**Lifting tongs for car batteries**

**Who needs it and why**
- Home mechanics and small garages change batteries that often have no handle of their own. Fingers don't fit between case and tray, and the battery is heavy.
- They need hand-held tongs that lift the battery out of its tray and carry it to the bench.

**What it must do**
- Take any case from 127 mm wide (small Japanese types) to 175 mm (European L-series), with nothing to adjust.
- Go on and come off with one hand, and stay on the case by itself when the hand lets go.
- Carry 27 kg, the heaviest battery in this range, and 1.5 times that without permanent bending.
- Hold on clean, smooth polypropylene walls.
- Give a gloved hand 60 mm of height, and a carrying grip that doesn't conduct.

**What it must fit**
- Only the upper 80 mm of the two long side walls is free; tray lips and ledges lie below.
- The terminals stand near the ends of the lid. The tongs must keep to the middle 80 mm of the battery's length.
- No more than 270 mm across while carrying, to pass between engine parts.
- No more than 400 g.

**Where it lives**
- Damp garages and car boots, with traces of battery acid. A few lifts a day at most.

**Business**
- 50,000 a year.
- A cheap product, sold beside jump leads and funnels; cost decides most choices.
- We are a car-accessory maker with machining, welding, moulding, presswork and assembly. Outside suppliers offer castings, springs, fasteners, textiles, rubber goods, forgings and surface treatment.

**Design reasoning**

**What has to hold 27 kg on a smooth wall**

The battery weighs 265 N, so each jaw carries 133 N by friction and bite. Steel on smooth polypropylene gives a friction coefficient of perhaps 0.2 to 0.3, so I want a squeeze of at least twice the weight on the big cases. The heaviest batteries are mostly there. With nothing to adjust, the weight itself has to make that squeeze.

The simplest tongs have two uncrossed arms, each hinged to a short bar and lifted near the middle. The weight on a tooth and the lift at the centre then form a couple only half a case wide. On a 175 mm case, with the teeth 44 mm below the pivot, that gives 133 × 87.5 / 44 = 264 N, and needs a coefficient of 0.5. If the arms cross, each is lifted on the far side from its jaw, and the couple is 202 mm wide: 133 × 202 / 44 = 611 N. The handle's inward pull adds a little, for about 2.4 times the weight and a coefficient near 0.21. I cross the arms on one pivot.

For the handle, a rigid grip on two links would need four more pins, and a spring to close the jaws. One strap of stiff belting, riveted to each arm, replaces the links and pins, and does part of the spring's work. It is cut flat and fitted arched, so it tries to straighten and turns the jaws inward. Pressing it down with the palm, while the fingers pull up under the pivot, opens them.

**One arm, used twice**

Each arm is a flat L: a 20 mm deep shank, a toothed jaw at one end, and a tab bent across at the other to take the strap. The second arm is the same piece turned half round about the vertical, so one die makes both.

The jaws' inner edges stand 89.5 mm from the pivot. With the arms level they are 179 mm apart, which leaves 2 mm a side on the widest case. The jaw's back is at 104 mm, and the other arm's tab has to pass outside it, so the bend starts at 105.5 mm. At 181 mm of opening the tab roots meet the jaw backs and stop the movement.

The arm tilts 3° on a 175 mm case and about 22° on a 127 mm one. A straight row of teeth would suit only one width and touch the others with an end tooth. I keep the row straight for two pitches and then let it fall away at R100. Over the remaining 41.6 mm it turns 24°, more than the 19° between the extremes, so some part of the row always lies along the wall. The teeth are 5.2 mm apart, and the next point is at most about 0.14 mm off the wall.

The jaw's worst bending comes on the narrow case, where the lowest teeth work. I allow 1.1 times the weight there, 292 N. With the share of the weight that acts across the tilted jaw this makes 320 N, 43 mm below the first notch. The section there is 13.5 × 3 mm, with a modulus of 91 mm³, so the nominal stress is about 151 MPa. I estimate that the notch raises it to 227 MPa, or 341 MPa at 1.5 times the load, against a yield of 355 MPa for S355. Strip of 2.5 mm would reach 409 MPa and yield at the notch. For the same reason the top three notches are shallow and round, the first only 0.9 mm deep with a 4 mm radius. The lower seven are about 1.6 mm deep.

Those seven have their roots 1.5 mm below the middle of the pitch, so that the points under them hook upward into the wall. Their upper flanks stand about 22° off square to it, and the weight pushes a buried point out with 133 × tan 22° = 54 N. A symmetrical tooth, at 45°, would be pushed out with 133 N. The 2 mm root radius leaves hardly any room for more. The third notch's root sits 1 mm low, which gives the tooth below it 34° and 90 N.

On the widest case I allow 2.8 times the weight, 742 N, in case a higher tooth takes it all. The crook then sees about 150 MPa nominal, and gets a 10 mm inside radius.

At 100,000 arms a year a progressive die pays. It pierces, notches, cuts the outline and bends the tab from 3 mm cold-rolled HC380LA strip, which I rate as S355. The L shapes nest aslant, each in the crook of the one before. The die asks for one thickness, rounded outline corners, a bend radius of one thickness, and a tab hole two thicknesses clear of the bend. A spare 6.5 mm hole beside the pivot pilots the strip. Tumbling takes off the burr but must leave the points sharp. Zinc plating comes after bending, so that it covers the cut edges.

**A pivot that cannot be riveted too tight**

A plain rivet rolled tight would clamp the arms. A screw and locknut would work, but costs more and needs setting. I give the rivet a shoulder 7.8 mm across and 6.3 mm long, in 8 mm holes through two 3 mm arms. The tail is rolled over on an M6 washer that seats on the shoulder's end, so the shoulder sets the 0.3 mm of end play and the riveter doesn't. The pivot carries the jaw force plus the strap's inward pull, about 900 N. Over 47.8 mm² that is 19 MPa of shear, well within soft C10C steel. The rivet is cold headed and zinc plated; the washer is bought to ISO 7089.

**The strap as handle and spring**

Plain rubber would stretch under the load, so I order EP 400/3 belting: three polyester plies in insulating CR, 25 × 6 mm. Beside a 6.5 mm hole it is rated at 18.5 × 400 = 7,400 N, against about 200 N at each end. It comes slit to width, and a steel-rule die crops and pierces it with no scrap but the slugs. The cut length is about 333 mm, with 302 mm between holes.

The strap lies on the outside of the tabs, where its inward pull presses it against the steel and not against the rivet heads. The tabs lean 3° outward at the top, which winds the strap up further and helps it to close on narrow cases. Two cold-headed rivets with 15.5 mm heads hold it. They are set tight and squeeze the belting by 0.6 mm.

Assembly starts with the washer on the riveter's pin, then the rear arm, the front arm and the pivot rivet. After checking that the arms swing, the operator rivets one end of the strap, arches it over and rivets the other.

**Check against the brief**

- Cases of 127 to 175 mm: met. The jaws open to 179 mm with the arms level, and the strap should close them to about 121 mm when empty.
- 27 kg: met in the steel, by calculation. 1.5 times: to be tested, since 341 of 355 MPa is a thin margin. The belting's tear-out at the rivets also needs a proof load.
- Hold on smooth walls: to be tested. On a 127 mm case the squeeze is only about equal to the weight, and the coefficient needed is 0.48. That takes the teeth's bite, which leaves small marks in the case. Smooth steel at 0.2 to 0.3 would let the battery slip, perhaps onto a foot. That is why all the teeth below the three round notches hook upward into the wall, though their marks will be deeper. Before release they must hold 1.5 times the weight in pull tests on narrow, middling and wide cases, with the jaws left unbent.
- One-handed use: not shown. As drawn, palm and fingers must span nearly 120 mm, from the top of the strap to under the pivot. With a 175 mm case right up in the crooks, only about 10 mm is left under the pivot for the fingers. A finger hold higher on the arms has to be worked out, then tried with gloves.
- Staying on by itself: missed on narrow cases, doubtful on wide ones. I estimate 9 to 15 N of strap force at 175 mm but under 1 N at 127 mm, where the user presses the jaws home before lifting. Before release a closing spring, not yet drawn, must bring the squeeze there to 15 N a jaw: 400 g of tongs need 3.9 / 2 / 0.2 = 9.8 N at a coefficient of 0.2, and their weight also pulls the jaws open. It costs a part, some of the 60 g left and a harder push to open. Its wire, its seat on the arms and that push are still to be worked out.
- Hand room: met, about 70 mm under load on the widest case, where it is least.
- Non-conducting grip: met while carrying. The fingers do touch bare metal when opening the jaws.
- Upper 80 mm of wall: met; the jaws reach down at most about 72 mm. On a 127 mm case their elbows stand about 33 mm out from the wall and need that room. This stays open: the brief says fingers don't fit between case and tray, so the gap at lid height must be measured in cars. A smaller one means reshaping the jaws.
- Middle 80 mm of the lid: met, about 50 mm over the strap's edges.
- 270 mm across: met, 239 mm over the rivet heads on the widest case.
- 400 g: met as drawn, about 340 g without the closing spring. The arms make up some 250 g of it.
- Damp, acid and wear: to be tested; zinc resists damp better than acid, so a topcoat over it has to be chosen first.
- Cost: not costed. Parts, tooling and the closing spring must be priced before release.

One looseness remains. Strip that varies by 0.1 mm an arm lets the pivot's end play run from 0.1 to 0.5 mm. Some tools will rattle slightly. The die also bevels the outer edge of the pivot hole by 0.4 mm, since tumbling that spares the points won't round it enough, and a sharp edge would ride up on the 0.3 mm fillet under the rivet's head and take up the play.

design.py (build123d, millimetres) builds the pieces and their assembly, and ends with product, the parts list, where each made piece names the folder of its shop programs. Its other words: bodies: what moves as one, the first standing still; joins: how the copies of a body hold; joints: a tree, each at 0 in the pose drawn; stops: copies that meet at the end of a range; springs: their two ends; order: each copy with the way it comes from, and how far; show: about six seconds of the product at work; stands: false if it is held, hung or bolted down; set: formed after fitting; slings: cloth or cord fast to two bodies; carries: the load of its use; yearly: how many are made in a year; spec: the ratings, loads, sizes and flows of such a product.

FILE: design.py
"""Scissor-type battery carrier: two toothed steel arms on a rivet, joined by a strap of belting."""
from math import asin, cos, degrees, radians, sin, tan

from build123d import *


# Arm: the pivot is the origin, and x runs along the shank toward the tab
ARM_T = 3
ARM_W = 20
JAW_BACK = 104  # pivot to the jaw's outer edge
JAW_FACE = 89.5  # pivot to the jaw's inner edge
JAW_L = 77.5  # pivot to the jaw's tip, before rounding
ELBOW_R = 12
CROOK_R = 10
TIP_R = 3
TOOTH_PITCH = 5.2
POINT_R = 0.2  # sharp enough to bite a plastic case
# (depth before rounding, radius, root's drop below mid-pitch) from the crook down: shallow and round where the jaw is bent most, then teeth that hook upward
NOTCHES = [(2, 4, 0), (2, 3, 0), (2.3, 2.5, 1)] + 7 * [(2.6, 2, 1.5)]
ROW_START = 24  # pivot to the first notch
ROW_STRAIGHT = 2 * TOOTH_PITCH
ROW_R = 100  # below the straight the row is convex, so that two points or more meet a case of any width
PIVOT_HOLE_D = 8
PIVOT_BEVEL = 0.4  # of the hole's outer edge, to clear the fillet under the rivet's head
HOLE_D = 6.5
SPARE_AT = 12  # spare hole, which pilots the strip in the die
BEND_AT = 105.5
BEND_R = 3
BEND_ANGLE = 89
BEND_LEAN = 3  # the tab's top leans outward, which winds up the strap to close the jaws on the narrowest case
TAB_W = ARM_W / cos(radians(BEND_LEAN))
TAB_L = 19  # beyond the bend
TAB_HOLE_AT = 9.5
TAB_R = 4

# Rivets: semi-tubular, with the tail rolled over
RIVET_D = HOLE_D - 0.3
BORE_D = 4.6
BORE_CONE = 1.2
CURL_R = 0.3
EDGE_R = 0.3
RIM_H = 0.7
PIVOT_HEAD_D, PIVOT_HEAD_H = 14.5, 3
STRAP_HEAD_D, STRAP_HEAD_H = 15.5, 2.4
SQUEEZE = 0.6  # of the strap under a rivet's head

# Pivot: both arms turn on the rivet's shoulder, and its tail clinches a washer against the shoulder's end
END_PLAY = 0.3  # more than the two arms' strip can vary
SHOULDER_D = PIVOT_HOLE_D - 0.2
SHOULDER_L = 2 * ARM_T + END_PLAY
WASHER_BORE, WASHER_D, WASHER_T = 6.4, 12, 1.6  # ISO 7089 M6
PIVOT_GRIP = SHOULDER_L + WASHER_T

# Strap: a straight strip of belting, arched from tab to tab; its plies and weave are drawn smooth
BELTING = "reinforced belting EP 400/3 to ISO 14890: three polyester plies in insulating CR, 400 N/mm along the strap; never plain sheet"
STRAP_W = 25
STRAP_T = 6
STRAP_END = 15.5  # beyond the rivet
STRAP_RISE = 10  # straight above the rivet
HAUNCH_L, HAUNCH_R = 50, 56
FLANK_L = 9  # straight between haunch and crown
STRAP_GRIP = ARM_T + STRAP_T - SQUEEZE

PIVOT_Z = 96
SLOPE = 12.5  # of each arm
OPEN = 30  # the roots of the tabs meet the backs of the jaws, which are 181 apart
WIDE = 19  # on a case of 175
NARROW = -18.5  # on a case of 127
SHUT = -144  # empty, the jaws pass each other until the tabs meet

# Rating, in newtons
LOAD = 265  # a battery of 27 kg
GRIPS = [(WIDE, 3, 2.8 * LOAD), (NARROW, 9, 1.1 * LOAD)]  # (turn, tooth that bears most, greatest force of each jaw)

FRONT = Pos(Z=PIVOT_Z) * Rot(Y=-SLOPE)
TURNED = Rot(Z=180)
BEND = Pos(BEND_AT, BEND_R) * Rot(Y=BEND_LEAN)  # z is the bend's axis
TAB = BEND * Rot(Z=BEND_ANGLE) * Pos(Y=-BEND_R) * Rot(X=90)  # x along the tab, z out through it
SEAT = FRONT * TAB * Pos(TAB_HOLE_AT, 0, ARM_T + STRAP_T / 2) * Rot(Z=90)  # in the strap at a rivet, x up along it


def jaw_corners():
    """(x, z, radius) from the crook, down the teeth and round the tip to the elbow."""
    corners = [(-JAW_FACE, -ARM_W / 2, CROOK_R)]
    for i in range(2 * len(NOTCHES) + 1):
        depth, radius, drop = NOTCHES[i // 2] if i % 2 else (0, POINT_R, 0)
        run = i * TOOTH_PITCH / 2 + drop
        straight = min(run, ROW_STRAIGHT)
        angle, r = (run - straight) / ROW_R, ROW_R - depth
        corners.append((-JAW_FACE - ROW_R + r * cos(angle), -ROW_START - straight - r * sin(angle), radius))
    return corners + [(-JAW_BACK, -JAW_L, TIP_R), (-JAW_BACK, ARM_W / 2, ELBOW_R)]


def make_arm():
    corners, lean = jaw_corners(), ARM_W / 2 * tan(radians(BEND_LEAN))
    with BuildPart() as arm:
        with BuildSketch(Plane.XZ) as shank:
            Polygon((BEND_AT - lean, -ARM_W / 2), (BEND_AT + lean, ARM_W / 2), *[c[:2] for c in reversed(corners)], align=None)
            for x, z, radius in corners:
                fillet(shank.vertices().sort_by_distance((x, z))[0], radius)
            Circle(PIVOT_HOLE_D / 2, mode=Mode.SUBTRACT)
            with Locations((SPARE_AT, 0)):
                Circle(HOLE_D / 2, mode=Mode.SUBTRACT)
        extrude(amount=ARM_T)
        chamfer(arm.edges().filter_by(GeomType.CIRCLE).sort_by_distance((0, -ARM_T, PIVOT_HOLE_D / 2))[0], PIVOT_BEVEL)
        revolve(arm.faces().sort_by(Axis.X)[-1], Axis(BEND), BEND_ANGLE)
        with BuildSketch(TAB) as tab:
            Rectangle(TAB_L, TAB_W, align=(Align.MIN, Align.CENTER))
            fillet(tab.vertices().group_by(Axis.X)[-1], TAB_R)
            with Locations((TAB_HOLE_AT, 0)):
                Circle(HOLE_D / 2, mode=Mode.SUBTRACT)
        extrude(amount=ARM_T)
    return arm.part


def bent(length, radius, skew):
    """The way along a strip that bends down about a line askew to its width."""
    turn, aside = degrees(length * cos(radians(skew)) / radius), length * sin(radians(skew))
    return Rot(Z=skew) * Pos(Z=-radius) * Rot(Y=turn) * Pos(0, -aside, radius) * Rot(Z=-skew)


def arch():
    """(straight before it, length, radius, skew) of haunch, crown and haunch.
    The tabs point opposite ways, so the strap twists: its haunches are skewed until the crown lies over the pivot."""
    up, skew = Vector(0, 0, 1), 0
    for _ in range(30):
        crown = Plane(SEAT * Pos(STRAP_RISE) * bent(HAUNCH_L, HAUNCH_R, skew) * Pos(FLANK_L))
        slope, axis = radians(up.get_angle(crown.z_dir)), up.cross(crown.z_dir).normalized()
        radius, drift = crown.origin.dot(axis.cross(up)) / sin(slope), asin(crown.x_dir.dot(axis))
        skew -= (crown.origin.dot(axis) + radius * slope * tan(drift)) / 2
    return [(STRAP_RISE, HAUNCH_L, HAUNCH_R, skew),
            (FLANK_L, 2 * radius * slope / cos(drift), radius, degrees(drift)),
            (FLANK_L, HAUNCH_L, HAUNCH_R, skew)]


def make_strap():
    """The origin is the middle of one hole."""

    def section(place, skew=0):
        return Face.make_rect(STRAP_T, STRAP_W / cos(radians(skew)), Plane(place * Rot(Z=skew) * Rot(Y=90)))

    with BuildPart() as strap:
        place, last = Location(), section(Pos(-STRAP_END))
        for straight, length, radius, skew in arch():
            place *= Pos(straight)
            curve = [section(place * bent(length * i / 12, radius, skew), skew) for i in range(13)]
            loft([last, curve[0]])
            loft(curve)
            place, last = place * bent(length, radius, skew), curve[-1]
        far_hole = place * Pos(STRAP_RISE)
        loft([last, section(far_hole * Pos(STRAP_END))])
        with Locations(Location(), far_hole):
            Hole(HOLE_D / 2, STRAP_T)
    return strap.part


def rivet(head_d, head_h, shank):
    """As set: the head stands on z = 0, and the shank's (r, z) run from there to the face that the rolled tail bears on."""
    wall, dome, grip = (RIVET_D - BORE_D) / 2, head_h - RIM_H, -shank[-1][1]
    top, rim, neck = (0, head_h), (head_d / 2, RIM_H), shank[0]
    with BuildPart() as part:
        with BuildSketch(Plane.XZ) as half:
            with BuildLine():
                Polyline(rim, (head_d / 2, 0), *shank, (BORE_D / 2, -grip), (0, BORE_CONE - grip), top)
                RadiusArc(top, rim, (head_d**2 / 4 + dome**2) / (2 * dome))
            make_face()
            for corner in (neck, rim):
                fillet(half.vertices().sort_by_distance(corner)[0], EDGE_R)
            with BuildLine():
                CenterArc((RIVET_D / 2 + CURL_R, -grip), CURL_R + wall / 2, 180, 180)
            trace(line_width=wall)
        revolve(axis=Axis.Z)
    return part.part


def make_pivot_rivet():
    shoulder = [(SHOULDER_D / 2, 0), (SHOULDER_D / 2, -SHOULDER_L)]
    return rivet(PIVOT_HEAD_D, PIVOT_HEAD_H, shoulder + [(RIVET_D / 2, -SHOULDER_L), (RIVET_D / 2, -PIVOT_GRIP)])


def make_strap_rivet():
    return rivet(STRAP_HEAD_D, STRAP_HEAD_H, [(RIVET_D / 2, 0), (RIVET_D / 2, -STRAP_GRIP)])


def make_pivot_washer():
    with BuildPart() as washer:
        with BuildSketch():
            Circle(WASHER_D / 2)
            Circle(WASHER_BORE / 2, mode=Mode.SUBTRACT)
        extrude(amount=WASHER_T)
    return washer.part


if __name__ == "__main__":
    arm, strap_rivet = make_arm(), make_strap_rivet()
    head = SEAT * Pos(Z=STRAP_T / 2 - SQUEEZE)
    pivot = Location((0, ARM_T - SHOULDER_L, PIVOT_Z), (90, 0, 0))
    assembly = Compound(children=[
        FRONT * arm,  # Arm-1
        TURNED * FRONT * arm,  # Arm-2
        pivot * make_pivot_rivet(),  # Pivot rivet-1
        pivot * Pos(Z=-PIVOT_GRIP) * make_pivot_washer(),  # Pivot washer-1
        SEAT * make_strap(),  # Strap-1
        head * strap_rivet,  # Strap rivet-1
        TURNED * head * strap_rivet,  # Strap rivet-2
    ])

RIGHT, LEFT = Plane(SEAT), Plane(TURNED * SEAT)


def bites(turn, tooth, force):
    """The case bears on a tooth of each jaw, outward and down."""
    x, z, _ = jaw_corners()[1 + 2 * tooth]
    at, push = (FRONT * Pos(x, -ARM_T / 2, z)).position, Vector(-force, 0, -LOAD / 2).rotate(Axis.Y, -turn / 2)
    return [{"on": arm, "newtons": push.length, "way": push.normalized().rotate(Axis.Z, side), "at": at.rotate(Axis.Z, side)}
            for arm, side in (("Arm-1", 0), ("Arm-2", 180))]


product = {
    "name": "Battery carrier",
    "yearly": 50000,
    "pieces": {
        "Arm": {"folder": "arm", "material": "structural steel S355", "finish": "zinc steel"},  # cold-rolled HC380LA, thickness +-0.1, which takes the tab's bend
        "Pivot rivet": {"folder": "pivot_rivet", "material": "cold-heading steel C10C", "finish": "zinc steel", "set": True},
        "Pivot washer": {"bought": "ISO7089 M6", "finish": "zinc steel"},
        "Strap": {"folder": "strap", "material": "rubber CR", "stock": BELTING, "finish": "black rubber"},
        "Strap rivet": {"folder": "strap_rivet", "material": "cold-heading steel C10C", "finish": "zinc steel", "set": True},
    },
    # The strap, and the pivot rivet with its washer, belong to both arms alike
    "bodies": {"rear arm": ["Arm-2", "Pivot rivet-1", "Pivot washer-1", "Strap-1", "Strap rivet-2"], "front arm": ["Arm-1", "Strap rivet-1"]},
    "joins": [
        ["Pivot rivet-1", "Pivot washer-1", "stake"],
        ["Strap rivet-1", "Arm-1", "stake"], ["Strap rivet-1", "Strap-1", "stake"],  # tail on the tab, head on the strap
        ["Strap rivet-2", "Arm-2", "stake"], ["Strap rivet-2", "Strap-1", "stake"],
    ],
    "joints": [{"name": "jaws", "type": "hinge", "on": "rear arm", "moves": "front arm",
                "at": [0, 0, PIVOT_Z], "axis": [0, 1, 0], "range": [SHUT, OPEN]}],
    "stops": [{"joint": "jaws", "at": end, "between": ["Arm-1", "Arm-2"]} for end in (SHUT, OPEN)],
    # The strap carries the load. It is flat when free, so it also springs the jaws onto the case; drawn as fitted
    "slings": [["Strap-1", "rear arm", "front arm"]],
    "springs": [{"copy": "Strap-1", "from": ["rear arm", LEFT.origin], "to": ["front arm", RIGHT.origin]}],
    "order": [
        {"put": ["Pivot washer-1"]},
        {"put": ["Arm-2"], "from": [0, -1, 0], "travel": 30},
        {"put": ["Arm-1"], "from": [0, -1, 0], "travel": 30},
        {"put": ["Pivot rivet-1"], "from": [0, -1, 0], "travel": 15},
        {"put": ["Strap-1"], "from": [0, 0, 1], "travel": 60},  # riveted flat at one end, then arched to the other tab
        {"put": ["Strap rivet-1"], "from": RIGHT.z_dir, "travel": 15},
        {"put": ["Strap rivet-2"], "from": LEFT.z_dir, "travel": 15},
    ],
    "show": [
        {"move": {"jaws": 2 * SLOPE}, "seconds": 1.5},
        {"move": {"jaws": WIDE}, "seconds": 1},
        {"move": {"jaws": 2 * SLOPE}, "seconds": 0.7},
        {"move": {"jaws": NARROW}, "seconds": 1.8},
        {"move": {"jaws": 0}, "seconds": 1},
    ],
    "stands": False,  # held in the hand
    "carries": [{"on": ["Arm-1", "Arm-2"], "newtons": LOAD}],
    "spec": {"grams": 340, "loads": [
        *[load for grip in GRIPS for load in bites(*grip)],
        {"on": "Strap-1", "newtons": LOAD, "way": [0, 0, 1]},
    ]},
}
